**Hand-over after customer visit: folding pocket binoculars**

The customer sells to walkers and concert-goers. They want compact 8 x 25 binoculars, middle-priced, that go into a jacket pocket. Volume is 60,000 a year.

What the user sees:
- 8 times magnification within 5%, and 25 mm of clear opening
- a field of at least 100 m at 1000 m
- eye spacing from 56 to 72 mm, which stays put when the pair is held by one side
- sharp from 3.5 m to infinity within one and a half turns of a finger wheel, with at most 5 N at its rim
- folding must not upset the focus
- 3 dioptres each way between the eyes
- short-sighted users, up to 6 dioptres, can leave their spectacles off; others keep them on

In the pocket:
- folded, at most 115 x 80 x 70 mm
- at most 320 g

Rough handling:
- the customer's wrist strap ends in 5 mm tape, 1.5 mm thick; its anchor must take a 150 N jerk
- a finger wiping the front glass presses with 30 N
- users force things against their ends of travel: 0.2 N m on the focus wheel, 1 N m on the eye correction, 2 N m on the folding
- outdoors from -10 to 50 °C, in drizzle and dust; no immersion

The maker builds optical instruments and has its own metal and plastics shops. It grinds no glass, so all optics come in finished. Each pair gets one session of setting by hand at the optical bench, with no sorting of parts to fit.

**Design reasoning**

## What the optics demand

I take an objective of 90 mm focal length. Eight times then needs an eyepiece of about 11.3 mm. A 27 mm and an 18.7 mm lens, about 1.4 mm apart optically, give 1/(1/27 + 1/18.7 - 1.4/(27 x 18.7)) = 11.4 mm.

- Field: 100 m at 1000 m needs a 9 mm field stop. I use 10 mm.
- Near focus: 3.5 m needs 90²/(3500 - 90) = 2.4 mm of movement.
- One dioptre at the eyepiece is 11.4²/1000 = 0.13 mm. Three dioptres take 0.39 mm, and six dioptres of short sight take 0.78 mm beyond infinity.

That 0.13 mm governs the design: any play of this size between the two sides is visible.

## Getting the light path into a pocket

| Choice | Alternative | Why it loses |
|---|---|---|
| Schmidt-Pechan roof prisms, 13 mm | Porro prisms, 13 mm | They shift the axis 13 mm sideways and 13 mm up. Two bodies side by side take 2 x (17 + 13 + 15.8) = 92 mm, against 80. Turned upwards, the shift runs into the bridge; turned downwards, it makes the folded pair about 72 mm deep, against 70. |
| Two hinges on a fixed bridge | One central hinge | It fits the pocket, with arms of at least 36 mm. But both barrels' lugs, the friction joint, wheel and focus screw then share one line. |
| Objectives move inside | Eyepieces move on an outside bridge | The face pushes on them. A 0.2° tip over 40 mm shifts one side by 0.14 mm, a whole dioptre. |
| Aluminium barrels | Polycarbonate barrels | From 20 to -10 °C the bore shrinks about 0.037 mm more than an aluminium cell. The clearance is 0.03 mm, so the cell can bind. |

The roof prisms fold away 22.6 mm of path without shifting the axis. The pair is 104 mm long; unfolded it would be about 127 mm, over the limit. The price is a dearer prism pair with a 0.05 mm air gap.

## Two hinges that stay where they are put

The hinge axes lie 34 mm apart, each 26.2 mm from its barrel's axis. A 60° swing takes the eye spacing from 80 to 35 mm. Folded, the barrels span 35.4 + 34 = 69.4 mm.

In front, each barrel turns on a 3 mm dowel. Behind, a shoulder screw carries four disc springs that squeeze the frame's ear between two nylon washers with about 175 N. Friction is 2 x 0.2 x 175 x 2.8 mm = 0.2 N m. Even if all 334 g hung at the far barrel's axis, 57 mm from the hinge, the moment would be 0.19 N m. The screw's shoulder sets the spring length, so nobody adjusts it.

## Focus that folding cannot disturb

The wheel is a nut. It drives a hollow brass screw that slides on the wheel's own axle, and the screw carries a rigid cross arm. The arm's forks lie at the hinge axes. A pin from each objective cell points at its hinge axis, so folding only swings the pin in its fork.

The screw has two starts and a 3 mm lead. A single start of the same 1.5 mm pitch would need two turns for the 3 mm from near to infinity. The stroke is 4.5 mm: 3.0 mm before infinity and 1.5 mm beyond.

A spring behind each cell pushes with 2.1 to 2.6 N and takes up the play of pin, fork and thread in one direction. Together the two could drive the wheel back with only 5.2 x 3/2π = 2.5 N mm; a greased O-ring holds it with about 20.

A fixed window closes each barrel. Behind it the cell only moves air past its two flats. A lip seal closes the slot for the drive pin.

## Matching the two eyes

Each prism holder can shift 0.6 mm. Two screws push it against a spring until the images agree; this is done at the bench, together with setting both eyepieces to infinity. The right eyepiece turns 110° each way on a 1.5 mm pitch, which moves it 0.46 mm.

The eyecups twist up 4 mm for use without spectacles. The screws that fix the rings to the eyepieces also guide the cups.

## Pieces, materials and how they are made

| Pieces | Material | Process | What it asks of the shape |
|---|---|---|---|
| Barrels, bridge frame | aluminium A380 | die-cast, machined, painted | draft, 0.25 mm stock on machined faces, cored shoulder |
| Cross arm, strap eye | zinc | die-cast | forks milled together; eye's pegs riveted |
| Covers, panels, front rings | ABS | moulded | gates on hidden edges |
| Collar, dioptre ring | ASA | moulded, tapped | ribs along the pull |
| Wheel core, cup sleeves | acetal | moulded | focus thread cut after moulding |
| Wheel grip | TPE | moulded over the core | keys on the core |
| Lead screw | brass C360 | turned | bore reamed in one pass |
| Cells, mounts, tubes, lens rings, spacers | aluminium 6061 | turned, black anodised | fits of cells and mounts cut in one chucking |
| Drive pins, hinge screws | stainless 304 | cold headed, threads rolled | plain steps, slotted ends |
| Prism holders | PPS-GF40 | moulded | open along the pull |
| Prism shims | PET film | die-cut | flat frame |
| Eyecups; slot seals | EPDM; silicone | pressed | strip off the core |
| Focus and prism springs | stainless 304 | coiled | room for the coils |

At 60,000 a year the dies and moulds pay for the outside shapes. Turning keeps lens seats and sliding fits true without sorting. All glass is bought finished, as are the dowels, axle, washers, disc and wave springs, O-rings, felt and small screws.

## Building it from the inside out

1. Lenses go into cells and eyepieces, prisms into their holders.
2. Each barrel takes spring and cell from the front, slot seal and drive pin from the side, then the window from the front; prisms, mount and eyepiece from behind.
3. Wheel, screw and arm drop into the frame from above. The axle slides in from the front.
4. The barrels are hung, with hinge screws from behind and dowels from the front.
5. Both sides are set to infinity and aligned; then the collar, dioptre ring and eyecups are fixed.
6. The covers close the bridge with six screws from below.

## Verdict on each target

| Target | Verdict |
|---|---|
| 8x within 5% | Met: 90/11.4 = 7.9 |
| 25 mm clear | Missed. Lens seat and ring are 25 mm, but the prism shim's rim trims the beam to an estimated 23.8 mm across. The prisms must grow until the shim's opening clears the beam, which enters them 47.4 mm before the image, so 25 x 47.4/90 = 13.2 mm wide. Their size has to be worked out with the holder and the barrel's bore. |
| 100 m field | Met: 10/90 gives 111 m. The 13 mm prism dims its edge. |
| Eye spacing 56–72 mm | Met: 35 to 80 |
| Spacing holds | To be tested; 0.2 N m rests on the washers' friction |
| 3.5 m to infinity | Met: 90²/3.0 + 90 gives 2.8 m |
| Within 1.5 turns | Met: one turn |
| At most 5 N at the wheel | To be tested; about 3 N estimated |
| Focus kept when folding | To be tested; the pins swing about the hinge axes |
| ±3 dioptres | Met: 0.46/0.13 = 3.5 |
| Short sight to 6 dioptres | Met: 1.5 mm beyond infinity, 0.78 needed |
| Spectacles on | Missed. Eye relief is about 11 mm, 6.5 of it behind the lowered cup; spectacles hold the eye some 12 mm behind their lenses, so most wearers will lose the field's edge. The eyepiece needs longer eye relief at the same focal length, to put those 12 mm behind the lowered cup; this has to be worked out and will cost larger lenses. |
| Folded 115 x 80 x 70 mm | Met: 104 x 69.4 x about 59, strap eye included |
| 320 g | Missed: about 334 g estimated. Metal barrels cost this; I keep them for the cell's fit. Their walls must be thinned to shed the 14 g and whatever the new optics add; how far casting and stiffness allow it has to be worked out. |
| Strap, 5 mm tape, 150 N | The tape fits the 6 x 2.2 mm eye. Tipping loads the pegs with 150 x 4.6/3 = 230 N, under 30 MPa. The jerk on the whole pair is to be tested. |
| 30 N on the window | To be tested. Only sealant resists it: 30 N over the 100 mm² rim is 0.3 MPa. |
| Wheel forced, 0.2 N m | At most 420 N on the screw, 48 MPa in its neck. Frame wall and arm are to be tested. |
| Eye correction forced, 1 N m | To be tested. The 2 mm stop pin is the weak link: 83 N at up to 2.4 mm is about 255 MPa. |
| Folding forced, 2 N m | To be tested; fully open, each barrel bears on only a few square millimetres of the frame |
| -10 to 50 °C | To be tested; cell and barrel are both aluminium |
| Drizzle and dust | To be tested; the barrels are sealed, the bridge is not |
| One bench session | To be tested; infinity and prisms are both set in it |
| Middle price | Not costed |

I have yet to draw the larger prisms, the new eyepiece and the thinner barrels into the model that follows. All three hold up its release: the optics settle the barrels' size, and the barrels the weight.

design.py (build123d, millimetres) builds the pieces and their assembly, and ends with product, the parts list, where each made piece names the folder of its shop programs. Its other words: bodies: what moves as one, the first standing still; joins: how the copies of a body hold; joints: a tree, each at 0 in the pose drawn; holds_by: the pair that keeps a setting, or hand, or load; lifted: off the floor for this move; stops: copies that meet at the end of a range; couples: gears, screws, belts and cables; followers: pushed along until they touch; springs: their two ends; order: each copy with the way it comes from, and how far; show: about six seconds of the product at work; pushed: stays until it is moved on; yearly: how many are made in a year; spec: the ratings, loads, sizes and flows of such a product; lead: screwed in along its way; tolerances: datums, sizes and fits that matter, by piece. Part 1 of 2:

FILE: design.py
"""Compact 8 x 25 roof-prism binoculars with two hinges, drawn fully open."""
import functools
import math

from build123d import *


# Layout: the objectives face -y, and the user's left barrel lies at +x
LENGTH = 104
AXIS_X = 40
BARREL_R = AXIS_Z = 17
HINGE_X, HINGE_Z = 17, 29.5
FOLD = 60  # eye spacing from 80 down to 35
HINGE = Vector(HINGE_X - AXIS_X, HINGE_Z - AXIS_Z)  # from the optical axis
HINGE_ANGLE = math.degrees(math.atan2(HINGE.Y, HINGE.X))
DRAFT, CAST_DRAFT, BREAK, BOND = 1, 2, 0.3, 0.1

# Hinges: a dowel in front; behind, a shoulder screw in the barrel's lug carries the disc springs that clamp the frame's ear
PIN_D, PIN_PRESS_D, PIN_RUN_D, FRONT_PIN = 3, 2.99, 3.02, 10
FRAME_Y0, FRAME_Y1, FRONT_WALL, REAR_WALL = 11, 70.8, 4.5, 5.3
FRONT_WALL_Y, REAR_WALL_Y = FRAME_Y0 + FRONT_WALL, FRAME_Y1 - REAR_WALL
EAR_Y0, EAR_Y1 = 62, 66.5
DISCS, DISC_D, DISC_T, DISC_H = 4, 8, 0.4, 0.475  # 0.6 high when free: 175 N, for 0.2 N m of friction on two nylon washers
WASHER, WASHER_D, WASHER_BORE, LUG_R, LUG_L, REAR_LUG_L = 0.5, 7, 4.2, 3.5, 5, 8
LUG_Y0, LUG_Y1 = FRONT_WALL_Y + 0.6, EAR_Y0 - WASHER
PIVOT_BORE, PIVOT_D, PIVOT_SEAT, PIVOT_THREAD, PIVOT_PITCH, PIVOT_THREAD_L = 4, 3.98, 2.5, 3, 0.5, 5
PIVOT_HEAD, PIVOT_SLOT, PIVOT_DRILL, PIVOT_REAM_L = 1.6, 1, 3.9, 2
PIVOT_Y = EAR_Y1 + 2 * WASHER + DISCS * DISC_H
PIVOT_L = PIVOT_Y - LUG_Y1 + PIVOT_SEAT
STOCK = 0.25  # on cast faces that are machined

# Focus: the wheel is a nut on a hollow two-start lead screw, which slides on the wheel's axle and so keeps the cross arm square.
# A spring behind each objective holds pin, fork, thread and wheel forward, and its cell on one side of the bore; all run in grease
NEAR, FAR = 1.6, 2.9  # forward to 2.8 m; infinity lies 1.4 back
LEAD_D, LEAD_ROOT, LEAD_PITCH, STARTS, LEAD_GROOVE, NUT_GROOVE = 8, 6.6, 1.5, 2, 0.75, 0.8
LEAD, LEAD_CHAMFER, AXLE_L = LEAD_PITCH * STARTS, 0.9, 60
ARM_Y, ARM_T, ARM_L, ARM_R, ARM_BELLY, ARM_PLAY = 28, 3, 5.6, 3.35, 3.6, 0.1
OVERRUN = 0.4  # room for arm and drive pins beyond the lead screw's stops
SHANK_D, JOURNAL_D, SADDLE_D, SPIGOT_D, SPIGOT_L, RELIEF_D, RELIEF_L = 6.2, 4.5, 4.763, 5, 5.4, 4.35, 1
LEAD_SEAT = ARM_Y + ARM_L / 2
DRIVE_D, DRIVE_L, DRIVE_TIP_D, DRIVE_TIP_L, DRIVE_SLOT, SLOT_DEPTH = 4, 11.4, 3, 3.3, 0.5, 0.8
DRIVE_THREAD, DRIVE_PITCH, DRIVE_SHANK = 2.5, 0.45, 3.2
FORK_W, FORK_X, FORK_R = 3.1, 15, 1.2
SLOT_Y, SLOT_L, SLOT_W = ARM_Y + (FAR - NEAR) / 2, NEAR + FAR + OVERRUN, 7.5
SEAL_SEAT, SEAL_SEAT_W, SEAL_PRESS = 16, 9.525, 0.15  # a greased lip of 40 Shore A, which presses with 0.5 N

# Optics: objective f 90, Schmidt-Pechan prisms that fold away 22.6 of it, eyepiece f 11.4 with 11 of eye relief
APERTURE, LENS_D, LENS_Y, LENS_EDGE = 25, 26.4, 13, 4.5
PRISM, PRISM_Y, AIR_GAP = 13, 59, 0.05
PRISM_L, MIRROR_L = PRISM * (1 + math.sqrt(2)) / 2, 11.7
SHIM_W, SHIM_L, SHIM_RIM, SHIM_R = 13, 22, 0.6, 5
STOP_D, STOP_Y = 10, 83.8  # field of 6.4 degrees
OCULAR_D, FIELD_LENS_Y, FIELD_EDGE, SPACER_L, EYE_EDGE = 14.4, 91.2, 3.3, 3, 1
FINE = 0.5  # pitch of the lens rings
NOTCH_W, NOTCH_DEPTH = 1.587, 0.6

# Barrel
BARREL_L, MOUTH = 84, 29.8
BORE, BORE_L, REAR_BORE, BAFFLE_D, BAFFLE_T = 29, 54, 28, 16, 1.5
NECK_R, RIM_R = 15.9, 1.2
SEAM_X, SEAM_GAP, BRIDGE_Y0, BRIDGE_Y1 = 20.4, 0.3, 2, 72.5
WALL_X = SEAM_X + SEAM_GAP - AXIS_X  # the shoulder's inner wall
LEAN = 12  # the side panel faces this far below level, and the crease lies square to it
DIE_LEAN = 15  # the die opens this far below level
BARREL_ROWS = [  # y, then heights above the axis: beside the crease, in the finger hollow, at the seam
    (-1, 16.65, 16.65, 16.5), (12, 16.85, 17, 18.5), (24, 16.98, 17, 19.3), (36, 17, 16.8, 19.6),
    (48, 17, 16.7, 19.6), (60, 17.05, 17.1, 19.9), (66, 17.1, 17.7, 20.35), (BRIDGE_Y1, 17.1, 17.9, 21)]
NECK_ROWS = [(73.3, 16.98, 0.5), (75, 16.9, 0.17), (78, 16.7, 0.02), (81, 16.35, 0), (BARREL_L, NECK_R, 0)]  # y, radius, share of the shoulder
SHOULDER_POCKETS = [(7.5, LUG_Y0 - 0.8, 6, 10.9), (LUG_Y0 + LUG_L + 0.2, 40, 0.3, 12.1), (41.5, LUG_Y1 - REAR_LUG_L - 0.2, 0.3, 12.4),
                    (LUG_Y1 + 0.8, BRIDGE_Y1 - 1.8, 6, 11.8)]  # from y, to y, lower and upper edge
PANEL_Y0, PANEL_Y1, PANEL_W, PANEL_R, PANEL_T, PANEL_GAP = 7.8, 71.6, 10.4, 16.2, 1.1, 0.1
EYE_T, EYE_R, EYE_BAR, EYE_SLOT, EYE_FOOT_L, EYE_FOOT_R = 3.8, 21.6, 1.6, 6, 6, 17.6
PEG_D, PEG_HOLE, PEG_SPACING = 2.4, 2.5, 6
STUD_L, STAKE_D, STAKE_R = 4.4, 3.5, 12.8  # the strap eye's pegs pass the wall and are riveted over
PEG_Y = PANEL_Y1 - EYE_FOOT_L / 2

# In the barrel: a fixed window shuts the front, so that focusing only moves the air past the cell's two flats
FRONT_RING_Y, FRONT_RING_L, FRONT_RING_BORE, FRONT_RING_STEP = 1.4, 7.1, 26.2, 4.8
GLASS_D, GLASS_T, GATE_FLAT, GATE_FLAT_L = 26.5, 1.2, 14.3, 2
MOUTH_L = FRONT_RING_Y + FRONT_RING_L
GLASS_Y = MOUTH_L - GLASS_T
CELL_D, CELL_Y, CELL_L, CELL_BORE, CELL_THREAD = 28.97, 10.5, 34, 22, 27
CELL_LAND, CELL_WAIST, CELL_FLAT, CELL_BAND = 3.5, 28.7, 14.05, 4.4
SPRING_D, SPRING_WIRE, SPRING_COILS, SPRING_FREE = 24.4, 0.8, 2.5, 46  # 2.1 to 2.6 N
HOLDER_D, HOLDER_BORE, HOLDER_L, HOLDER_WALL, HOLDER_FLAT = 26.8, 14, 17.5, 1.5, 12  # shifts 0.6 each way
HOLDER_Y, SEAT_X, SEAT_W = PRISM_Y - HOLDER_WALL, 4.7, 1.8  # the prisms' seats lie outside the beam
WAVE_D, WAVE_BORE, WAVE_H = 27.5, 21.5, 1  # keeps the holder on the mount's face with 11 N
PRISM_SEAT = HOLDER_Y - WAVE_H
BAFFLE_Y, SPRING_Y = PRISM_SEAT - BAFFLE_T, ARM_Y + CELL_BAND / 2
PRISM_SCREW_Y, PRISM_SCREW_L, PUSH_ANGLE = 65, 3, 90 - LEAN  # two screws align the prisms against a spring of 20 N
PRISM_SCREW_ANGLES = (PUSH_ANGLE - 135, PUSH_ANGLE + 135)
PUSH_D, PUSH_WIRE, PUSH_COILS, PUSH_FREE, PUSH_L, PUSH_SEAT = 6, 0.8, 2.5, 7.7, 5.77, 7.9
MOUNT_Y = HOLDER_Y + HOLDER_L
MOUNT_THREAD, MOUNT_PITCH, MOUNT_THREAD_L, MOUNT_TAP_L = 30, 1, 3.8, 4.8
MOUNT_BORE, MOUNT_NECK_D, MOUNT_NECK_L, MOUNT_NOSE_L = 17.63, 20, 10.3, 2.7
MOUNT_L, MOUNT_SEAT, MOUNT_GROOVE, LEAD_IN = BARREL_L - MOUNT_Y, MOUNT_Y + MOUNT_NOSE_L, (26.4, 0.7, 2.2), 0.2
STOP_PIN_D, STOP_PIN_L, STOP_PIN_H, STOP_PIN_R, STOP_HOLE_D, STOP_DRILL, STOP_HOLE_L = 2, 8, 3.8, 12, 1.99, 1.85, 4.5

# Eyepiece
TUBE_D, TUBE_Y, TUBE_L, TUBE_THREAD, TUBE_PITCH = 17.6, 76.5, 25.5, 16, 1.5
EYE_THREAD, EYE_RING_BORE, EYE_RING_L = 15, 12.8, 3
EYE_LENS_Y = FIELD_LENS_Y + FIELD_EDGE + SPACER_L
TUBE_GROOVES = [(14, 6.9, 8.6), (16.05, 11.3, 12.8), (17, 19.1, 22.5)]  # thread relief, O-ring, ring screws (room to set infinity): diameter, from, to
DIOPTRE = 110  # degrees each way, for 3.5 dioptres
RING_R, RING_END, RING_GAP, RING_WALL = 15.8, 90.4, 0.6, 1.5
RING_L = RING_END - BARREL_L - RING_GAP
RING_HUB_D, RING_HUB_L, RING_SCREW_L, RING_SCREW_SHANK = 24.2, 11.2, 5, 1.5  # under the eyecup
RING_SCREW_Y = TUBE_Y + sum(TUBE_GROOVES[2][1:]) / 2
FELT_BORE, FELT_T, FELT_W = 23.2, 0.8, 2.6  # drags on the eyecup with 0.02 N m, a third of the dioptre's drag
RING_RIBS, RING_RIB_W, RING_RIB_L, RING_RIB_H = 18, 2.8, 3, 1
CUP_Y, CUP_END_R, CUP_MOUTH = 90.6, 15.4, 19
CUP_L = LENGTH - CUP_Y
CUP_LIFT, CUP_TURN, CAM_W, CAM_NOTCH = 4, 72, 2.3, 0.4  # twisted up for use without spectacles
RING_SCREW_ANGLES = (-CUP_TURN / 2, 180 - CUP_TURN / 2)
SLEEVE_Y, SLEEVE_D, SLEEVE_BORE, SLEEVE_BEAD, SLEEVE_BEAD_L = 90.8, 27.2, 24.5, 28, 1.5
SLEEVE_L = TUBE_Y + TUBE_L - SLEEVE_Y
CUP_TIGHT, CUP_LAND, CUP_LEAD_IN = 0.7, 1.3, 0.7  # behind the cam slots the cup is stretched over its sleeve, and so turns it

# Bridge
CROWN, COVER_WALL, LIP_Z, COVER_BOW = 1.5, 1.3, 31, 1.6
WINDOW_W, WINDOW_Y0, WINDOW_Y1, WINDOW_BEVEL = 18.6, 44, 66.5, 0.8
WHEEL_Z, WHEEL_Y, WHEEL_GAP = 33, 44.4, 0.3
WHEEL_L = REAR_WALL_Y - WHEEL_GAP - WHEEL_Y
DRAG_CORD, DRAG_ROOM = 1.5, 1.2  # a greased O-ring takes up the wheel's end play, and drags with 0.02 N m
DRAG_SEAT = REAR_WALL_Y - DRAG_ROOM - WHEEL_Y
CAP_D, CAP_L = 13.6, 1.8
CORE_D, HUB_D, AXLE_BORE, NUT_D, NUT_BORE, NUT_MOUTH, NUT_L, NUT_THREAD_L = 11.2, 8.8, 3.1, 8.2, 6.8, 8.4, 14.5, 12
LEAD_Z1 = WHEEL_Y + NUT_THREAD_L - 2.5 * LEAD_PITCH - LEAD_SEAT
LEAD_Z0 = WHEEL_Y + NEAR - LEAD_SEAT
GRIP_R, GRIP_L, GRIP_RIBS, GRIP_RIB_W, GRIP_RIB_L, GRIP_RIB_H = 7.5, 18.4, 12, 2.2, 15.5, 0.4
FLOOR_Z, FLOOR_T, RAIL_X, RAIL_T, RAIL_Z = 23.7, 2.5, 11, 2, 32.5
DECK_Z = FLOOR_Z + FLOOR_T
GRIP_ROOM = 0.5  # under the grip's rear edge
FLOOR_X = HINGE_X - LUG_R + 0.15  # the folded lugs meet this edge
FRONT_WALL_Z, FRONT_BOSS_Z, EAR_Z, AXLE_WALL_Z, SADDLE_W, SADDLE_T = 33, 35.3, 35.5, 36.8, 12, 3
JOURNAL_Z = WHEEL_Y - SADDLE_T - FAR - LEAD_SEAT
CUTTER_D = 3.969  # leaves the round ends of the frame's cuts
LOWER_Y0, LOWER_Y1, LOWER_T = 14.5, 72, 1.3
LEDGE_Z = 31  # the cover's rear bosses stand on the rear wall
COVER_SCREWS = [(s * x, y, seat) for x, y, seat in ((6.5, 19.5, DECK_Z), (6.5, 37, DECK_Z), (8.7, 68.9, LEDGE_Z)) for s in (-1, 1)]
SCREW_D, TAP_DRILL = 2, 1.6  # M2
BOSS_D, PILOT_D, CLEAR_D, COVER_SCREW_L = 4.4, 1.8, 2.6, 13

# Turned outlines, as (diameter, z) from the front end
CELL_SEAT, CELL_PIN_Z = LENS_Y + LENS_EDGE - CELL_Y, ARM_Y - CELL_Y
LENS_RING_L = LENS_Y - CELL_Y
CELL_BAND_Z, SPRING_Z = CELL_PIN_Z - CELL_BAND / 2, SPRING_Y - CELL_Y
CELL_INSIDE = [(CELL_THREAD, 0), (CELL_THREAD, LENS_RING_L + 1), (CELL_THREAD - FINE, LENS_RING_L + 1),
               (CELL_THREAD - FINE, CELL_SEAT), (APERTURE, CELL_SEAT), (APERTURE, CELL_BAND_Z), (CELL_BORE, CELL_BAND_Z)]
CELL_SKIRT = [(CELL_THREAD, CELL_L), (CELL_THREAD, SPRING_Z + 1.8), (APERTURE, SPRING_Z + 0.8), (APERTURE, SPRING_Z), (CELL_BORE, SPRING_Z)]
CELL_TRAP = (CELL_THREAD, CELL_SEAT + 1, CELL_BAND_Z - 0.5)  # a recess against stray light: diameter, from, to
CELL_RELIEF = [(CELL_D, CELL_LAND), (CELL_WAIST, CELL_LAND + 2), (CELL_WAIST, CELL_L - CELL_LAND - 2), (CELL_D, CELL_L - CELL_LAND)]
STOP_Z, TUBE_SEAT, EYE_THREAD_Z = STOP_Y - TUBE_Y, FIELD_LENS_Y - TUBE_Y, EYE_LENS_Y + EYE_EDGE - 1 - TUBE_Y
TUBE_BORE, STOP_T = 11.5, 0.8
TUBE_INSIDE = [(TUBE_BORE, 0), (TUBE_BORE, STOP_Z), (STOP_D, STOP_Z), (STOP_D, STOP_Z + STOP_T), (TUBE_BORE, STOP_Z + STOP_T),
               (EYE_RING_BORE, TUBE_SEAT), (EYE_THREAD - FINE, TUBE_SEAT), (EYE_THREAD - FINE, EYE_THREAD_Z),
               (EYE_THREAD, EYE_THREAD_Z), (EYE_THREAD, TUBE_L)]
MOUNT_STEP, MOUNT_END = 8, MOUNT_L + MOUNT_NECK_L
MOUNT_INSIDE = [(MOUNT_BORE + 2 * BREAK, MOUNT_END), (MOUNT_BORE, MOUNT_END - 0.5), (MOUNT_BORE, MOUNT_STEP)]
MOUNT_RELIEF = (REAR_BORE, MOUNT_NOSE_L + 1, MOUNT_L - MOUNT_THREAD_L)
MOUNT_RECESS = [(23, 0), (23, 2), (TUBE_THREAD, 2)]
UP = (Align.CENTER, Align.CENTER, Align.MIN)


def tan(degrees):
    return math.tan(math.radians(degrees))


def polar(radius, angle):
    return Vector(radius, 0).rotate(Axis.Z, angle)


def across(y):
    """The plane square to the barrels at y, facing the front."""
    return Plane.XZ.offset(-y)


def radial(angle, radius, y=0):
    """The plane that faces away from a barrel's axis at an angle above level; its x runs along the barrel."""
    out = polar(1, angle)
    return Plane((radius * out.X, y, radius * out.Y), x_dir=(0, 1, 0), z_dir=(out.X, 0, out.Y))


def turned(outline, rounds=()):
    """A round body from (diameter, z) corners; rounds are (corner, radius)."""
    with BuildPart() as body:
        with BuildSketch(Plane.XZ) as half:
            Polygon(*[(d / 2, z) for d, z in outline], align=None)
            for k, radius in rounds:
                fillet(half.vertices().sort_by_distance((outline[k][0] / 2, outline[k][1]))[0], radius)
        revolve(axis=Axis.Z)
    return body.part


def chamfered(d, z0, z1, c=BREAK):
    return [(d - 2 * c, z0), (d, z0 + c), (d, z1 - c), (d - 2 * c, z1)]


def sleeve(outside, bore, length):
    return turned([(bore, 0), (outside, 0), (outside, length), (bore, length)])


def outer_groove(d, z0, z1):
    return Pos(0, 0, z0) * sleeve(d + 5, d, z1 - z0)


def rolled_thread(d, pitch, shoulder, length):
    """The outline of a thread from its tip to a shoulder, with the blank left for the last pitch."""
    blank = d - 0.65 * pitch
    return [(0, shoulder - length), (d, shoulder - length), (d, shoulder - pitch), (blank, shoulder - pitch), (blank, shoulder)]


def slotted(outline, width):
    """A round body with a screwdriver's slot in its top."""
    body = turned(outline)
    with BuildPart() as screw:
        add(body)
        with Locations((0, 0, outline[-1][1])):
            Box(20, width, 2 * SLOT_DEPTH, mode=Mode.SUBTRACT)
    return screw.part


def barrel_section(y, radius, ridge, hollow, seam, shoulder=1):
    """A circle with a shoulder that reaches over to the bridge."""
    def rim(angle):
        return polar(radius, angle - LEAN)

    def blend(angle, x, z):
        return rim(angle) + (Vector(x, z) - rim(angle)) * shoulder

    edge, foot = blend(150, WALL_X, seam), blend(158, WALL_X, max(14, seam - 5))
    top = [rim(90), blend(99, 0.9, ridge), blend(115, -4, hollow), blend(132, -11.5, (hollow + seam) / 2), edge]
    with BuildSketch(across(y)) as section:
        with BuildLine():
            ThreePointArc(rim(180), rim(315), rim(90))
            add(Edge.make_spline(top, parameters=[0, 1, 2.8, 5.4, 8]))
            Line(edge, foot)
            add(Edge.make_spline([foot, blend(167, -17.8, 10), blend(174, -16.5, 6.3), rim(180)], parameters=[0, 4.3, 8.2, 11]))
        make_face()
    return section.sketch.face()


def panel_shape(gap, outer_r, end, draft=0):
    """The side panel's outline, widened by gap, on the barrel's flank."""
    w = PANEL_W / 2 + gap
    with BuildPart() as panel:
        with BuildSketch(radial(-LEAN, PANEL_R - 1.2)):
            with BuildLine():
                Polyline((PANEL_Y0 + 4, w), (end, w), (end, -w), (PANEL_Y0 - gap, -w))
                ThreePointArc((PANEL_Y0 - gap, -w), (PANEL_Y0 - gap, 0.5), (PANEL_Y0 + 4, w))
            make_face()
            fillet(vertices().sort_by(Axis.X)[:2], 1.5 + gap)
        extrude(amount=4, taper=-draft)
        add(sleeve(2 * outer_r, 2 * PANEL_R, BARREL_L), rotation=(-90, 0, 0), mode=Mode.INTERSECT)
    return panel.part


def panel_recess():
    return panel_shape(PANEL_GAP, BARREL_R + 3, PANEL_Y1 + 0.6, DIE_LEAN - LEAN + DRAFT)  # more room at the gate's end


def barrel_blank():
    """The left barrel's outside as cast, with stock on the lugs."""
    body = [barrel_section(y, BARREL_R, *heights) for y, *heights in BARREL_ROWS]
    neck = [barrel_section(y, r, *BARREL_ROWS[-1][1:], share) for y, r, share in NECK_ROWS]
    with BuildPart() as pockets:  # core out the shoulder
        with BuildSketch(radial(180 - DIE_LEAN, 24)):
            for y0, y1, low, top in SHOULDER_POCKETS:
                with Locations(((y0 + y1) / 2, -(top + low) / 2)):
                    RectangleRounded(y1 - y0, top - low, 1.2)
        extrude(amount=-12, taper=2.5)
        Cylinder(BARREL_R - 0.9, 2 * BARREL_L, rotation=(90, 0, 0), mode=Mode.SUBTRACT)
        with Locations(across(SLOT_Y)):  # a thicker wall under the slot seal
            Cylinder(BARREL_R - 0.3, 24, mode=Mode.SUBTRACT)
    with BuildPart() as barrel:
        loft(body)
        with BuildSketch():  # the shoulder's front sweeps back to the bridge
            with BuildLine():
                sweep_back = TangentArc((-6, 0), (WALL_X - 1, BRIDGE_Y0 + 0.3), tangent=(-1, 0))
                Polyline(sweep_back @ 1, (WALL_X - 1, -2), (20, -2), (20, 0), (-6, 0))
            make_face()
        extrude(amount=20, both=True, mode=Mode.SUBTRACT)
        fillet([e for e in barrel.edges() if e.bounding_box().max.Y < 3 and abs(e.center().X + 6) > 0.01], RIM_R)
        loft([body[-1], *neck])
        add(pockets.part, mode=Mode.SUBTRACT)
        add(barrel_lugs())
    return barrel.part

def barrel_lugs():
    """Two hinge lugs; their lower edge is the stop when folded"""
    under = HINGE + polar(LUG_R, HINGE_ANGLE + 90)
    with BuildPart() as lugs:
        with BuildSketch(across(0)):
            with BuildLine():
                Polyline(HINGE + (0, LUG_R), HINGE + (8, LUG_R), under - polar(11, HINGE_ANGLE), under)
                ThreePointArc(under, HINGE - (LUG_R, 0), HINGE + (0, LUG_R))
            make_face()
        extrude(amount=-BARREL_L)
        with BuildSketch(radial(180 - DIE_LEAN, 29)):
            for y, length in ((LUG_Y0 - STOCK, LUG_L), (LUG_Y1 + STOCK - REAR_LUG_L, REAR_LUG_L)):
                with Locations((y + length / 2, 0)):
                    Rectangle(length, 40)
        extrude(amount=-16, taper=-DRAFT, mode=Mode.INTERSECT)
    return lugs.part

def barrel_cores():
    """The two tapered cores, which meet at the baffle"""
    mouth, end, baffle, seat = BORE - 2 * STOCK, REAR_BORE - 2 * STOCK, BAFFLE_Y, PRISM_SEAT + STOCK
    front = turned([(0, -1), (mouth, -1), (mouth - 2 * baffle * tan(1.3), baffle), (BAFFLE_D + 0.4, baffle), (BAFFLE_D, seat), (0, seat)], [(2, 0.8)])
    rear = turned([(0, seat), (end - 2 * (BARREL_L - seat) * tan(CAST_DRAFT), seat), (end, BARREL_L + 1), (0, BARREL_L + 1)], [(1, 0.8)])
    return [core.rotate(Axis.X, -90) for core in (front, rear)]


@functools.cache
def machined_barrel():
    blank, cores, recess = barrel_blank(), barrel_cores(), panel_recess()
    tapped, minor = BARREL_L - MOUNT_TAP_L, MOUNT_THREAD - MOUNT_PITCH
    bores = [turned([(0, -1), (MOUTH, -1), (MOUTH, MOUTH_L), (BORE, MOUTH_L), (BORE, BORE_L), (0, BORE_L)]),
             turned([(0, PRISM_SEAT), (REAR_BORE, PRISM_SEAT), (REAR_BORE, MOUNT_SEAT - LEAD_IN / tan(30)), (REAR_BORE + 2 * LEAD_IN, MOUNT_SEAT),
                     (minor, MOUNT_SEAT), (minor, tapped), (MOUNT_THREAD, tapped), (MOUNT_THREAD, BARREL_L), (0, BARREL_L)])]
    with BuildPart() as barrel:
        add(blank)
        add([*cores, recess], mode=Mode.SUBTRACT)
        add(bores, rotation=(-90, 0, 0), mode=Mode.SUBTRACT)
        for y, way in ((LUG_Y0, 1), (LUG_Y1, -1)):  # faced, reamed and tapped lugs
            with BuildSketch(across(y)):
                with Locations((WALL_X - 0.1, HINGE.Y)):
                    Rectangle(10, 16, align=(Align.MAX, Align.CENTER))
            extrude(amount=way, mode=Mode.SUBTRACT)
        for y, d, depth in ((LUG_Y0, PIN_RUN_D, -LUG_L - 1), (LUG_Y1, PIVOT_BORE, PIVOT_REAM_L),
                            (LUG_Y1, PIVOT_DRILL, PIVOT_SEAT), (LUG_Y1, PIVOT_THREAD, REAR_LUG_L + 1)):
            with BuildSketch(across(y)):
                with Locations(HINGE):
                    Circle(d / 2)
            extrude(amount=depth, mode=Mode.SUBTRACT)
        for floor, width, height in ((13, SLOT_W, 4), (SEAL_SEAT, SEAL_SEAT_W, 9)):  # the drive pin's slot and its seal's seat
            with BuildSketch(radial(HINGE_ANGLE, floor, SLOT_Y)):
                SlotCenterToCenter(SLOT_L, width)
            extrude(amount=height, mode=Mode.SUBTRACT)
        with BuildSketch(*[radial(a, 12, PRISM_SCREW_Y) for a in PRISM_SCREW_ANGLES]):  # for the prism screws
            Circle(SCREW_D / 2)
        extrude(amount=6, mode=Mode.SUBTRACT)
    return barrel.part


def make_left_barrel():
    body = machined_barrel()
    with BuildPart() as barrel:
        add(body)
        with BuildSketch(radial(-LEAN, 12, PEG_Y)):  # for the strap eye
            with GridLocations(0, PEG_SPACING, 1, 2):
                Circle(PEG_HOLE / 2)
        extrude(amount=6, mode=Mode.SUBTRACT)
    return barrel.part


def make_right_barrel():
    return mirror(machined_barrel(), Plane.YZ)


def make_strap_panel():
    """The left side panel, facing +x; it ends at the strap eye."""
    plate = panel_shape(0, PANEL_R + PANEL_T, PANEL_Y1 - EYE_FOOT_L - 0.5)
    with BuildPart() as panel:
        add(plate, rotation=(0, -LEAN, 0))
    return panel.part


def make_side_panel():
    """The right side panel, facing -x."""
    return mirror(panel_shape(0, PANEL_R + PANEL_T, PANEL_Y1).rotate(Axis.Y, -LEAN), Plane.YZ)


def strap_slot(length=EYE_FOOT_L):
    """The opening of the strap eye."""
    with BuildPart() as slot:
        with BuildSketch(across(PEG_Y - EYE_FOOT_L / 2)):
            with Locations((EYE_FOOT_R + 0.2, 0)):
                RectangleRounded(EYE_R - EYE_BAR - EYE_FOOT_R - 0.2, EYE_SLOT, 0.7, align=(Align.MIN, Align.CENTER))
        extrude(amount=-length, taper=-DRAFT)
    return slot.part


def strap_eye_blank(peg_l=STUD_L):
    """The strap eye as cast, facing +x."""
    slot = strap_slot()
    with BuildPart() as foot:
        with BuildSketch(radial(0, PANEL_R - 1, PEG_Y)):
            RectangleRounded(EYE_FOOT_L, PANEL_W, 0.4)
        extrude(amount=3, taper=DRAFT)
        Cylinder(EYE_FOOT_R, 2 * BARREL_L, rotation=(90, 0, 90), mode=Mode.INTERSECT)
    with BuildPart() as eye:
        with BuildSketch(radial(0, PANEL_R - 1, PEG_Y + 0.4)):
            Rectangle(EYE_T, PANEL_W - 0.1)
        extrude(amount=EYE_R - PANEL_R + 1, taper=CAST_DRAFT)
        fillet(eye.edges().filter_by(Axis.Y).group_by(Axis.X)[-1], EYE_BAR)
        fillet([e for f in eye.faces().sort_by(Axis.Y)[::len(eye.faces()) - 1] for e in f.edges() if e.center().X > PANEL_R], 0.4)
        add(foot.part)
        Cylinder(PANEL_R, 2 * BARREL_L, rotation=(90, 0, 90), mode=Mode.SUBTRACT)
        add(slot, mode=Mode.SUBTRACT)
        with BuildSketch(radial(0, PANEL_R + 0.2, PEG_Y)):  # pegs
            with GridLocations(0, PEG_SPACING, 1, 2):
                Circle(PEG_D / 2)
        extrude(amount=-peg_l - 0.2, taper=DRAFT)
    return eye.part


def make_strap_eye():
    blank = strap_eye_blank(PANEL_R - STAKE_R)
    with BuildPart() as eye:
        with BuildSketch(radial(0, STAKE_R, PEG_Y)):  # riveted heads, inside the barrel
            with GridLocations(0, PEG_SPACING, 1, 2):
                Circle(STAKE_D / 2)
        extrude(amount=2)
        Cylinder(REAR_BORE / 2, 2 * BARREL_L, rotation=(90, 0, 0), mode=Mode.INTERSECT)
        add(blank)
    return eye.part


def crown(drop=0, width=SEAM_X + 2):
    """All that lies under the bridge's crowned top, lowered by drop."""
    rows = [(y, seam) for y, _, _, seam in BARREL_ROWS] + [(BRIDGE_Y1 + 3, BARREL_ROWS[-1][3] + 0.4)]
    with BuildPart() as body:
        for y, seam in rows:
            top = AXIS_Z + seam + CROWN - drop
            side = top - CROWN * (width / SEAM_X) ** 2
            with BuildSketch(across(y)):
                with BuildLine():
                    ThreePointArc((-width, side), (0, top), (width, side))
                    Polyline((width, side), (width, 15), (-width, 15), (-width, side))
                make_face()
        loft()
    return body.part


def cover_plan(inset=0, width=SEAM_X):
    """The cover from above, bowed at both ends."""
    y0, y1, more = BRIDGE_Y0 + inset, BRIDGE_Y1 + 0.3 - inset, (width / SEAM_X) ** 2 - 1
    with BuildSketch() as plan:
        with BuildLine():
            front = ThreePointArc((-width, y0 + COVER_BOW * more), (0, y0 - COVER_BOW), (width, y0 + COVER_BOW * more))
            rear = ThreePointArc((-width, y1 - 0.5 * more), (0, y1 + 0.5), (width, y1 - 0.5 * more))
            Line(front @ 0, rear @ 0)
            Line(front @ 1, rear @ 1)
        make_face()
    return plan.sketch


def cover_room(drop, width=SEAM_X + 1):
    """The room between the cover's front and rear lips."""
    plan, under = cover_plan(COVER_WALL, width), crown(drop, width + 1)
    with BuildPart() as room:
        extrude(Pos(0, 0, LIP_Z - 1) * plan, 12, dir=(0, 0, 1), taper=3)
        add(under, mode=Mode.INTERSECT)
    return room.part


def make_bridge_cover():
    plan, top, skin, room = cover_plan(), crown(), crown(COVER_WALL - 0.2), cover_room(COVER_WALL)
    window = Plane((0, (WINDOW_Y0 + WINDOW_Y1) / 2, WHEEL_Z))
    with BuildPart() as inside:
        with Locations(COVER_SCREWS):  # screw bosses
            Cone(BOSS_D / 2, BOSS_D / 2 + 14 * tan(0.6), 14, align=UP)
            Cone(PILOT_D / 2, PILOT_D / 2 - 14 * tan(0.5), 14, align=UP, mode=Mode.SUBTRACT)
        with BuildSketch(window):  # walls of the wheel's well
            with Locations((0, -0.3)):
                with GridLocations(WINDOW_W + 1.6, 0, 2, 1):
                    Rectangle(1, WHEEL_L - 1)
        extrude(amount=8, taper=-DRAFT)
        add(skin, mode=Mode.INTERSECT)
    with BuildPart() as cover:
        extrude(Pos(0, 0, LIP_Z) * plan, 12, dir=(0, 0, 1), taper=0.6)
        add(top, mode=Mode.INTERSECT)
        fillet(cover.faces().sort_by(Axis.Z)[-1].edges().sort_by(Axis.Y)[0], RIM_R)
        add(room, mode=Mode.SUBTRACT)
        with BuildSketch(window):
            Rectangle(WINDOW_W - 0.3, WINDOW_Y1 - WINDOW_Y0 - 0.3)
        extrude(amount=9, taper=-2, mode=Mode.SUBTRACT)
        rim = cover.faces().filter_by(lambda f: f.inner_wires()).sort_by(Axis.Z)[-1].inner_wires()[0].edges().sort_by(Axis.X)
        chamfer([rim[0], rim[-1]], WINDOW_BEVEL)
        add(inside.part)
    return cover.part


def frame_trough(wing=0):
    """The room over the frame's underside, which is rounded about the hinges so that the barrels can fold."""
    reach = WALL_X + AXIS_X
    with BuildPart() as trough:
        with BuildSketch(across(FRAME_Y1 + 20)):
            with BuildLine():
                slope = Vector(HINGE_X, HINGE_Z) + polar(LUG_R, -FOLD)
                knee = Vector(HINGE_X, HINGE_Z) + polar(LUG_R, -10)
                Polyline((0, FLOOR_Z), (FLOOR_X + 0.3, FLOOR_Z), slope)
                RadiusArc(slope, knee, -LUG_R)
                Polyline(knee, (reach + 0.45, FRONT_WALL_Z - 0.2), (reach + 1 + wing, FRONT_WALL_Z - 0.2), (reach + 1 + wing, 60), (0, 60))
                mirror(about=Plane.YZ)
            make_face()
        extrude(amount=FRAME_Y1 + 40)
    return trough.part


def frame_casting():
    """Floor, two end walls, side rails, hinge ears and the wheel's thrust wall"""
    trough, reach, ear_x = frame_trough(), WALL_X + AXIS_X + STOCK, RAIL_X + 0.2
    front, rear = (FRONT_BOSS_Z - FRONT_WALL_Z) * tan(CAST_DRAFT), (AXLE_WALL_Z - LEDGE_Z) * tan(CAST_DRAFT)
    blocks = [(0, 2 * reach, FRAME_Y0, FRONT_WALL_Y, FRONT_WALL_Z),
              (0, 2 * RAIL_X + RAIL_T + 0.6, REAR_WALL_Y - STOCK - rear, FRAME_Y1 + rear, LEDGE_Z),
              (0, 2 * RAIL_X, WHEEL_Y - SADDLE_T - STOCK, WHEEL_Y + STOCK, EAR_Z - 0.5),
              (0, SADDLE_W, FRAME_Y0 + front, FRONT_WALL_Y - front, FRONT_BOSS_Z),  # two bosses for the axle, flush with the walls
              (0, SADDLE_W, REAR_WALL_Y - STOCK, FRAME_Y1, AXLE_WALL_Z),
              *[(s * (reach + ear_x) / 2, reach - ear_x, EAR_Y0 - STOCK, EAR_Y1 + STOCK, EAR_Z) for s in (-1, 1)],
              *[(x, RAIL_T, FRAME_Y0 + 1, REAR_WALL_Y + 0.5, RAIL_Z) for x in (-RAIL_X, RAIL_X)],
              (0, 2 * (FLOOR_X - FLOOR_T * tan(CAST_DRAFT)), FRAME_Y0 + 1, FRAME_Y1 - 1, DECK_Z)]
    with BuildPart() as frame:
        for x, width, y0, y1, top in blocks:
            with BuildSketch(Plane.XY.offset(top)):
                with Locations((x, (y0 + y1) / 2)):
                    Rectangle(width, y1 - y0)
            extrude(amount=FLOOR_Z - 1 - top, taper=-CAST_DRAFT)
        fillet([e for e in frame.edges().filter_by_position(Axis.Z, DECK_Z - 0.01, DECK_Z + 0.01) if abs(e.center().X) < RAIL_X], 0.6)
        add(trough, mode=Mode.INTERSECT)
        with BuildSketch(Plane.XY.offset(FLOOR_Z)):  # the wheel dips into the floor
            with Locations((0, WHEEL_Y + WHEEL_L / 2)):
                RectangleRounded(SADDLE_W, WHEEL_L - 1.6, 1.5)
        extrude(amount=FLOOR_T + 1, taper=-3, mode=Mode.SUBTRACT)
    return frame.part


def frame_cuts():
    """Milled slots, as (x0, y0, x1, y1, floor) of their middle lines."""
    r, reach, cuts = CUTTER_D / 2, WALL_X + AXIS_X, []
    inner, outer, way = HINGE_X - WASHER_D / 2 + 0.3, reach + r + 2, WHEEL_Z - ARM_BELLY - ARM_PLAY
    front, rear = ARM_Y - ARM_T / 2 - NEAR - OVERRUN + r, ARM_Y + ARM_T / 2 + FAR + OVERRUN - r
    for x0, y0, x1, y1, z in [
            (outer, EAR_Y1 + r, inner, EAR_Y1 + r, FLOOR_Z + 1), (inner, EAR_Y0 - r, outer, EAR_Y0 - r, FLOOR_Z - 0.5),  # washer seats
            (reach + r, FRONT_WALL_Y + 3, reach + r, FRAME_Y0 - 3, HINGE_Z - 1), (reach + r, EAR_Y1 + 3, reach + r, EAR_Y0 - 3, HINGE_Z - 1),  # open stops
            (RAIL_X + 4, SLOT_Y, RAIL_X - 4, SLOT_Y, way),  # the way on which the cross arm slides
            (RAIL_X + 4, front, RAIL_X - 4, front, way), (RAIL_X - 4, rear, RAIL_X + 4, rear, way)]:
        cuts += [(x0, y0, x1, y1, z), (-x1, y1, -x0, y0, z)]
    span, thrust, stop = RAIL_X - RAIL_T / 2 - 0.5 - r, WHEEL_Y + r, WHEEL_Y - SADDLE_T - r
    return cuts + [(span, thrust, -span, thrust, DECK_Z - 0.1), (-span, REAR_WALL_Y - r, span, REAR_WALL_Y - r, DECK_Z + 0.1),  # wheel's thrust faces
                   (r - SADDLE_W / 2, REAR_WALL_Y - r, SADDLE_W / 2 - r, REAR_WALL_Y - r, WHEEL_Z - GRIP_R - GRIP_ROOM),  # clears the grip
                   (-SHANK_D / 2, stop, SHANK_D / 2, stop, WHEEL_Z - SHANK_D / 2 - 0.5)]  # far focus stop


def frame_holes():
    """Reamed holes, as (x, z, diameter, outer face, inner face)."""
    return [*[(x, HINGE_Z, PIN_PRESS_D, FRAME_Y0, FRONT_WALL_Y) for x in (-HINGE_X, HINGE_X)], (0, WHEEL_Z, PIN_RUN_D, FRAME_Y0, FRONT_WALL_Y),
            *[(x, HINGE_Z, PIVOT_BORE, EAR_Y1, EAR_Y0) for x in (-HINGE_X, HINGE_X)], (0, WHEEL_Z, PIN_PRESS_D, FRAME_Y1, REAR_WALL_Y)]


def make_bridge_frame():
    casting = frame_casting()
    with BuildPart() as frame:
        add(casting)
        for x0, y0, x1, y1, z in frame_cuts():
            with BuildSketch(Plane.XY.offset(z)):
                SlotCenterPoint(((x0 + x1) / 2, (y0 + y1) / 2), (x1, y1), CUTTER_D)
            extrude(amount=15, mode=Mode.SUBTRACT)
        with BuildSketch(across(WHEEL_Y)):  # passes the lead screw's neck
            with Locations((0, WHEEL_Z + 3)):
                SlotCenterToCenter(6, SADDLE_D, rotation=90)
        extrude(amount=SADDLE_T + 1, mode=Mode.SUBTRACT)
        for x, z, d, y0, y1 in frame_holes():
            with Locations((x, (y0 + y1) / 2, z)):
                Cylinder(d / 2, abs(y1 - y0) + 1, rotation=(90, 0, 0), mode=Mode.SUBTRACT)
        with Locations(COVER_SCREWS):
            Hole(CLEAR_D / 2)
    return frame.part


def make_lower_cover():
    with BuildPart() as cover:
        with BuildSketch():
            with Locations((0, (LOWER_Y0 + LOWER_Y1) / 2)):
                RectangleRounded(2 * RAIL_X + 1, LOWER_Y1 - LOWER_Y0, 3)
            with Locations([(x, y) for x, y, _ in COVER_SCREWS]):
                Circle(CLEAR_D / 2, mode=Mode.SUBTRACT)
        extrude(amount=-LOWER_T)
        fillet(cover.faces().sort_by(Axis.Z)[0].outer_wire().edges(), 0.7)
    return cover.part


def wheel_blank():
    """The wheel core's outside: a gloss end cap, a shank with four keys for the grip, and a hub that seats the drag ring."""
    step = NUT_L + 2
    body = turned([(0, 0), (CAP_D, 0), (CAP_D, CAP_L), (CORE_D, CAP_L), (CORE_D - 0.3, step), (HUB_D + 0.2, step), (HUB_D, WHEEL_L),
                   (NUT_BORE, WHEEL_L), (NUT_BORE, DRAG_SEAT), (0, DRAG_SEAT)], [(1, 1.3), (5, 0.5)])
    with BuildPart() as core:
        add(body)
        with BuildSketch(Plane.XY.offset(CAP_L)):
            with PolarLocations(CORE_D / 2, 4):
                Rectangle(1.4, 2)
        extrude(amount=NUT_L - CAP_L, taper=DRAFT)
    return core.part


def lead_grooves(inner, outer, width, end, turns):
    """The focus thread's grooves, turn by turn, up to z = end."""
    with BuildPart() as turn:
        with BuildLine():
            Helix(LEAD, LEAD, LEAD_D / 2)
        with BuildSketch(Plane.XZ):
            with Locations(((inner + outer) / 4, 0)):
                Rectangle((outer - inner) / 2, width)
        sweep(is_frenet=True)
    return [Pos(0, 0, end - (n + 1) * LEAD) * Rot(0, 0, 360 * k / STARTS) * turn.part for n in range(turns) for k in range(STARTS)]


@functools.cache
def make_wheel_core():
    blank, grooves = wheel_blank(), lead_grooves(NUT_BORE - 0.4, NUT_D, NUT_GROOVE, NUT_THREAD_L, 5)
    with BuildPart() as core:
        add(blank)
        for d, depth in ((NUT_BORE, NUT_L), (AXLE_BORE, WHEEL_L)):
            Cylinder(d / 2, depth, rotation=(0, 0, 90), align=UP, mode=Mode.SUBTRACT)
        for groove in grooves:
            add(groove, mode=Mode.SUBTRACT)
        Cone(NUT_MOUTH / 2, NUT_MOUTH / 2 - 1.5, 1.5, rotation=(0, 0, 90), align=UP, mode=Mode.SUBTRACT)
    return core.part


def make_wheel_grip():
    """Moulded over the core."""
    core, end = wheel_blank(), CAP_L + GRIP_L
    body = turned([(LEAD_D, CAP_L), (2 * GRIP_R, CAP_L), (2 * GRIP_R, end), (LEAD_D, end)], [(1, 0.4), (2, 1)])
    with BuildPart() as rib:
        with BuildSketch(Plane.YZ.offset(GRIP_R - 0.2)):
            with Locations((0, CAP_L + GRIP_L / 2)):
                SlotOverall(GRIP_RIB_L, GRIP_RIB_W, rotation=90)
        extrude(amount=GRIP_RIB_H + 0.2, taper=25)
    with BuildPart() as grip:
        add(body)
        with PolarLocations(0, GRIP_RIBS):
            add(rib.part)
        add(core, mode=Mode.SUBTRACT)
    return grip.part


def make_lead_screw():
    """z = 0 is the shoulder that the cross arm is screwed against; the neck's two ends are the focus stops."""
    body = turned([(PIN_RUN_D, -SPIGOT_L), *chamfered(SPIGOT_D, -SPIGOT_L, 0)[:2], (SPIGOT_D, -RELIEF_L), (RELIEF_D, -RELIEF_L), (RELIEF_D, 0),
                   (SHANK_D, 0), (SHANK_D, JOURNAL_Z), (JOURNAL_D, JOURNAL_Z), (JOURNAL_D, LEAD_Z0),
                   *chamfered(LEAD_D, LEAD_Z0, LEAD_Z1, LEAD_CHAMFER), (PIN_RUN_D, LEAD_Z1)])
    grooves = lead_grooves(LEAD_ROOT, LEAD_D + 0.4, LEAD_GROOVE, LEAD_Z1 + LEAD_PITCH, 3)
    with BuildPart() as screw:
        add(body, rotation=(0, 0, 45))
        for groove in grooves:
            add(groove, mode=Mode.SUBTRACT)
    return screw.part


def arm_casting():
    """A bar with a hub; its ends are round about the hinge axes, so folding leaves the focus alone."""
    drop = HINGE_Z - WHEEL_Z
    half = [(HINGE_X, -ARM_BELLY), (HINGE_X, drop + ARM_R - 0.5), (RAIL_X - 2, ARM_R - 1)]
    with BuildPart() as arm:
        with BuildSketch():
            Polygon(*half, *[(-x, y) for x, y in half[::-1]], align=None)
        extrude(amount=ARM_T / 2, both=True, taper=CAST_DRAFT)
        with BuildSketch():
            with Locations((-HINGE_X, drop), (0, 0), (HINGE_X, drop)):
                Circle(ARM_R)
        extrude(amount=ARM_L / 2, both=True, taper=DRAFT)
    return arm.part


def make_cross_arm():
    casting = arm_casting()
    with BuildPart() as arm:
        add(casting)
        Hole(SPIGOT_D / 2)
        with BuildSketch(Plane.XZ):  # forks for the drive pins
            with GridLocations(2 * (FORK_X + 5), 0, 2, 1):
                RectangleRounded(10, FORK_W, FORK_R)
        extrude(amount=10, both=True, mode=Mode.SUBTRACT)
    return arm.part

def drive_pin_outline():
    step = DRIVE_L - DRIVE_TIP_L
    return [*rolled_thread(DRIVE_THREAD, DRIVE_PITCH, 0, DRIVE_SHANK), (DRIVE_D, 0), (DRIVE_D, step - 0.5), (DRIVE_TIP_D, step),
            *chamfered(DRIVE_TIP_D, 0, DRIVE_L)[2:], (0, DRIVE_L)]

def make_drive_pin():
    """Screwed into the cell up to its shoulder; its round tip lies in the cross arm's fork."""
    return slotted(drive_pin_outline(), DRIVE_SLOT)


def hinge_screw_outline(shank=PIVOT_D):
    return [*rolled_thread(PIVOT_THREAD, PIVOT_PITCH, -PIVOT_L, PIVOT_THREAD_L), (PIVOT_DRILL - 0.1, -PIVOT_L), (shank, 1 - PIVOT_L),
            (shank, 0), (DISC_D, 0), *chamfered(DISC_D, 0, PIVOT_HEAD)[2:], (0, PIVOT_HEAD)]


def make_hinge_screw():
    """Its shoulder seats in the lug, and so sets the springs' length."""
    return slotted(hinge_screw_outline(), PIVOT_SLOT)


def slot_shape(rows):
    """A body along the drive pin's slot, from (width, z) rows."""
    with BuildPart() as body:
        for width, z in rows:
            with BuildSketch(Plane.XY.offset(z)):
                SlotCenterToCenter(SLOT_L, width)
        loft(ruled=True)
    return body.part


def make_slot_seal():
    """Its flange guides the drive pin, and its lip wipes the cell's flat all round the slot; z = 0 is its seat."""
    tip, plug, flange = CELL_FLAT - SEAL_PRESS - SEAL_SEAT, SLOT_W - BOND, SEAL_SEAT_W - 0.3
    outside = slot_shape([(DRIVE_D + 1.2, tip), (plug, -0.9), (plug, 0)])
    inside = slot_shape([(DRIVE_D + 0.4, tip), (plug - 1.6, -1), (DRIVE_D + 0.2, 0), (DRIVE_D + 0.2, 1)])
    with BuildPart() as seal:
        with BuildSketch():
            SlotCenterToCenter(SLOT_L, flange)
        extrude(amount=1)
        add(outside)
        add(inside, mode=Mode.SUBTRACT)
    return seal.part


def make_objective_cell():
    ends = chamfered(CELL_D, 0, CELL_L)
    body = turned(ends[:2] + CELL_RELIEF + ends[2:] + CELL_SKIRT + CELL_INSIDE[::-1])
    with BuildPart() as cell:
        add(body, rotation=(0, 0, 90))
        with Locations((0, 0, CELL_TRAP[1])):
            Cylinder(CELL_TRAP[0] / 2, CELL_TRAP[2] - CELL_TRAP[1], align=UP, mode=Mode.SUBTRACT)
        Box(2 * CELL_FLAT, 2 * CELL_D, CELL_L, align=UP, mode=Mode.INTERSECT)
        with Locations(Plane((CELL_FLAT, 0, CELL_PIN_Z), z_dir=(1, 0, 0))):  # for the drive pin
            Hole(DRIVE_THREAD / 2, depth=4)
    return cell.part


def make_focus_spring():
    return sleeve(SPRING_D, SPRING_D - 2 * SPRING_WIRE, BAFFLE_Y - SPRING_Y)


def make_prism_spring():
    return sleeve(PUSH_D, PUSH_D - 2 * PUSH_WIRE, PUSH_L)


def notched_ring(thread, bore, length):
    """A threaded lens ring; it bears on the glass at z = 0."""
    with BuildPart() as ring:
        Cylinder(thread / 2, length, align=UP)
        Hole(bore / 2)
        with Locations((0, 0, length)):  # spanner notches
            Box(2 * thread, NOTCH_W, 2 * NOTCH_DEPTH, mode=Mode.SUBTRACT)
    return ring.part


def make_objective_ring():
    return notched_ring(CELL_THREAD, APERTURE, LENS_RING_L)


def make_eye_lens_ring():
    return notched_ring(EYE_THREAD, EYE_RING_BORE, EYE_RING_L)


def make_front_ring():
    """Seats in the barrel's mouth; the window is bonded in behind its step."""
    d, recess, seat, slope = MOUTH - 2 * BOND, GLASS_D + 2 * BOND, GLASS_Y - FRONT_RING_Y, 2 * FRONT_RING_L * tan(0.6)
    body = turned([(FRONT_RING_BORE + slope, 0), (d - slope, 0), (d, FRONT_RING_L), (recess, FRONT_RING_L), (recess, seat),
                   (APERTURE, seat), (APERTURE, FRONT_RING_STEP + 0.4), (FRONT_RING_BORE, FRONT_RING_STEP)], [(0, 1)])
    with BuildPart() as ring:
        add(body)
        with Locations((GATE_FLAT + 1, 0, FRONT_RING_L)):  # a flat sinks the gate
            Box(2, d, 2 * GATE_FLAT_L, mode=Mode.SUBTRACT)
    return ring.part


def prism_seats():
    """Two wedges behind the half-penta's mirror, and two posts that stop its tip and form a vee for the roof."""
    glass = [make_half_penta_prism(HOLDER_D), Pos(0, 0, AIR_GAP * math.sqrt(2)) * make_roof_prism()]
    with BuildPart() as seats:
        for y, length, height in ((-PRISM / 2 - 1.6, 3.6, PRISM / 2), ((PRISM + SEAT_W) / 2 + 0.05, SEAT_W, PRISM_L - 0.3)):
            with BuildSketch():
                with Locations((SEAT_X, y)):
                    Rectangle(PRISM / 2 + 0.8 - SEAT_X, length, align=(Align.MIN, Align.CENTER))
            extrude(amount=height, taper=0.6)
        add(glass, mode=Mode.SUBTRACT)
        mirror(about=Plane.YZ)
    return Pos(0, 0, HOLDER_WALL) * seats.part


def spring_pocket():
    r = PUSH_D / 2 + 0.2
    return Plane((PUSH_SEAT, 0, PRISM_SCREW_Y - HOLDER_Y), z_dir=(1, 0, 0)) * Cone(r, r + 20 * tan(DRAFT), 20, align=UP)


def make_prism_holder():
    """An aperture plate with two hollow cheeks, between which the prisms are seated and bonded."""
    gap, seats, pocket = PRISM / 2 + BOND, prism_seats(), spring_pocket()
    with BuildPart() as holder:
        Cone(HOLDER_D / 2, HOLDER_D / 2 - HOLDER_L * tan(0.6), HOLDER_L, align=UP)
        with BuildSketch(Plane.XY.offset(HOLDER_WALL)):
            Rectangle(2 * gap, 2 * HOLDER_D)
        extrude(amount=HOLDER_L, taper=-0.6, mode=Mode.SUBTRACT)
        with BuildSketch(Plane.XY.offset(HOLDER_WALL)) as hollows:
            Circle(HOLDER_D / 2 - HOLDER_WALL - 0.2)
            Rectangle(2 * (gap + HOLDER_WALL), HOLDER_D, mode=Mode.SUBTRACT)
            fillet(hollows.vertices(), 1)
        extrude(amount=HOLDER_L, taper=-0.6, mode=Mode.SUBTRACT)
        floors = holder.faces().filter_by(Plane.XY).group_by(Axis.Z)[1]
        fillet([e for e in floors.edges() if abs(e.center().X) > gap + 0.1], 0.4)
        add(seats)
        add(pocket, mode=Mode.SUBTRACT)
        Cylinder(HOLDER_BORE / 2, HOLDER_WALL, align=UP, mode=Mode.SUBTRACT)
        split(bisect_by=across(HOLDER_FLAT))  # passes the staked heads
    return holder.part


def mount_outside():
    nose, shoulder, start = REAR_BORE - 0.05, MOUNT_THREAD - MOUNT_PITCH - 0.1, MOUNT_L - MOUNT_THREAD_L
    return [*chamfered(nose, 0, MOUNT_L, 0.2)[:2], (nose, MOUNT_NOSE_L), (shoulder, MOUNT_NOSE_L),
            *chamfered(MOUNT_THREAD, start, MOUNT_L, (MOUNT_THREAD - shoulder) / 2), (MOUNT_NECK_D, MOUNT_L), (MOUNT_NECK_D, MOUNT_END)]


def make_eyepiece_mount():
    """Seats on a shoulder in the barrel and guides the eyepiece; one of its blind spanner holes takes the dioptre's stop pin."""
    body = turned([*mount_outside(), *MOUNT_INSIDE, (TUBE_THREAD, MOUNT_STEP), *MOUNT_RECESS[::-1]], [(8, 0.4)])
    grooves = [outer_groove(*MOUNT_GROOVE), outer_groove(*MOUNT_RELIEF)]
    with BuildPart() as mount:
        add(body)
        add(grooves, mode=Mode.SUBTRACT)
        with Locations((0, 0, MOUNT_L)):
            with GridLocations(0, 2 * STOP_PIN_R, 1, 2):
                Hole(STOP_HOLE_D / 2, depth=STOP_HOLE_L)
                Hole(STOP_DRILL / 2, depth=STOP_HOLE_L + 0.6)
    return mount.part


def make_eyepiece_tube():
    """Dioptre thread, field stop and lens seat."""
    body = turned([(TUBE_THREAD - 2, 0), (TUBE_THREAD, 0.6), (TUBE_THREAD, TUBE_GROOVES[0][2]), (TUBE_D, TUBE_GROOVES[0][2]),
                   *chamfered(TUBE_D, 0, TUBE_L)[2:], *TUBE_INSIDE[::-1]])
    grooves = [outer_groove(*groove) for groove in TUBE_GROOVES]
    with BuildPart() as tube:
        add(body)
        add(grooves, mode=Mode.SUBTRACT)
    return tube.part


def make_lens_spacer():
    return sleeve(OCULAR_D, EYE_RING_BORE, SPACER_L)


def ring_body(length):
    """A stepped cup, open to the front; its hub clears the mount's neck, guides the eyecup, and holds the tube between four bosses."""
    bore, rim, depth, end = TUBE_D + BOND, 2 * (RING_R - RING_WALL), length - RING_WALL, length + RING_HUB_L
    slope, hub_slope, room = 2 * length * tan(0.6), 2 * RING_HUB_L * tan(0.6), MOUNT_NECK_D + 0.35
    cup = turned([(room, depth), (rim - slope, depth), (rim, 0), (2 * RING_R + slope, 0), (2 * RING_R, length), (RING_HUB_D, length),
                  (RING_HUB_D - hub_slope, end - FELT_W), (FELT_BORE, end - FELT_W), (FELT_BORE, end), (bore, end),
                  (bore, end - RING_WALL), (room - hub_slope, end - RING_WALL)], [(1, 0.5), (4, 0.3), (5, 0.3)])
    with BuildPart() as bosses:
        with BuildSketch(Plane.XY.offset(end - RING_WALL)):
            with PolarLocations(bore / 2 + 0.5, 4, -RING_SCREW_ANGLES[0]):
                Rectangle(3, 2 * SCREW_D)
        extrude(amount=RING_SCREW_Y - SCREW_D - RING_END - RING_HUB_L + RING_WALL, taper=0.6)
        Cone(bore / 2 + (end - RING_WALL) * tan(0.6), bore / 2, end - RING_WALL, align=UP, mode=Mode.SUBTRACT)
    with BuildPart() as ring:
        add([cup, bosses.part])
    return ring.part


def tapped_ring(blank, front):
    with BuildPart() as ring:
        add(blank)
        with BuildSketch(*[Plane((0, 0, RING_SCREW_Y - front), z_dir=polar(1, -a)) for a in RING_SCREW_ANGLES]):
            Circle(SCREW_D / 2)
        extrude(amount=RING_R, mode=Mode.SUBTRACT)
    return ring.part


def make_collar():
    return tapped_ring(ring_body(RING_END - BARREL_L), BARREL_L)
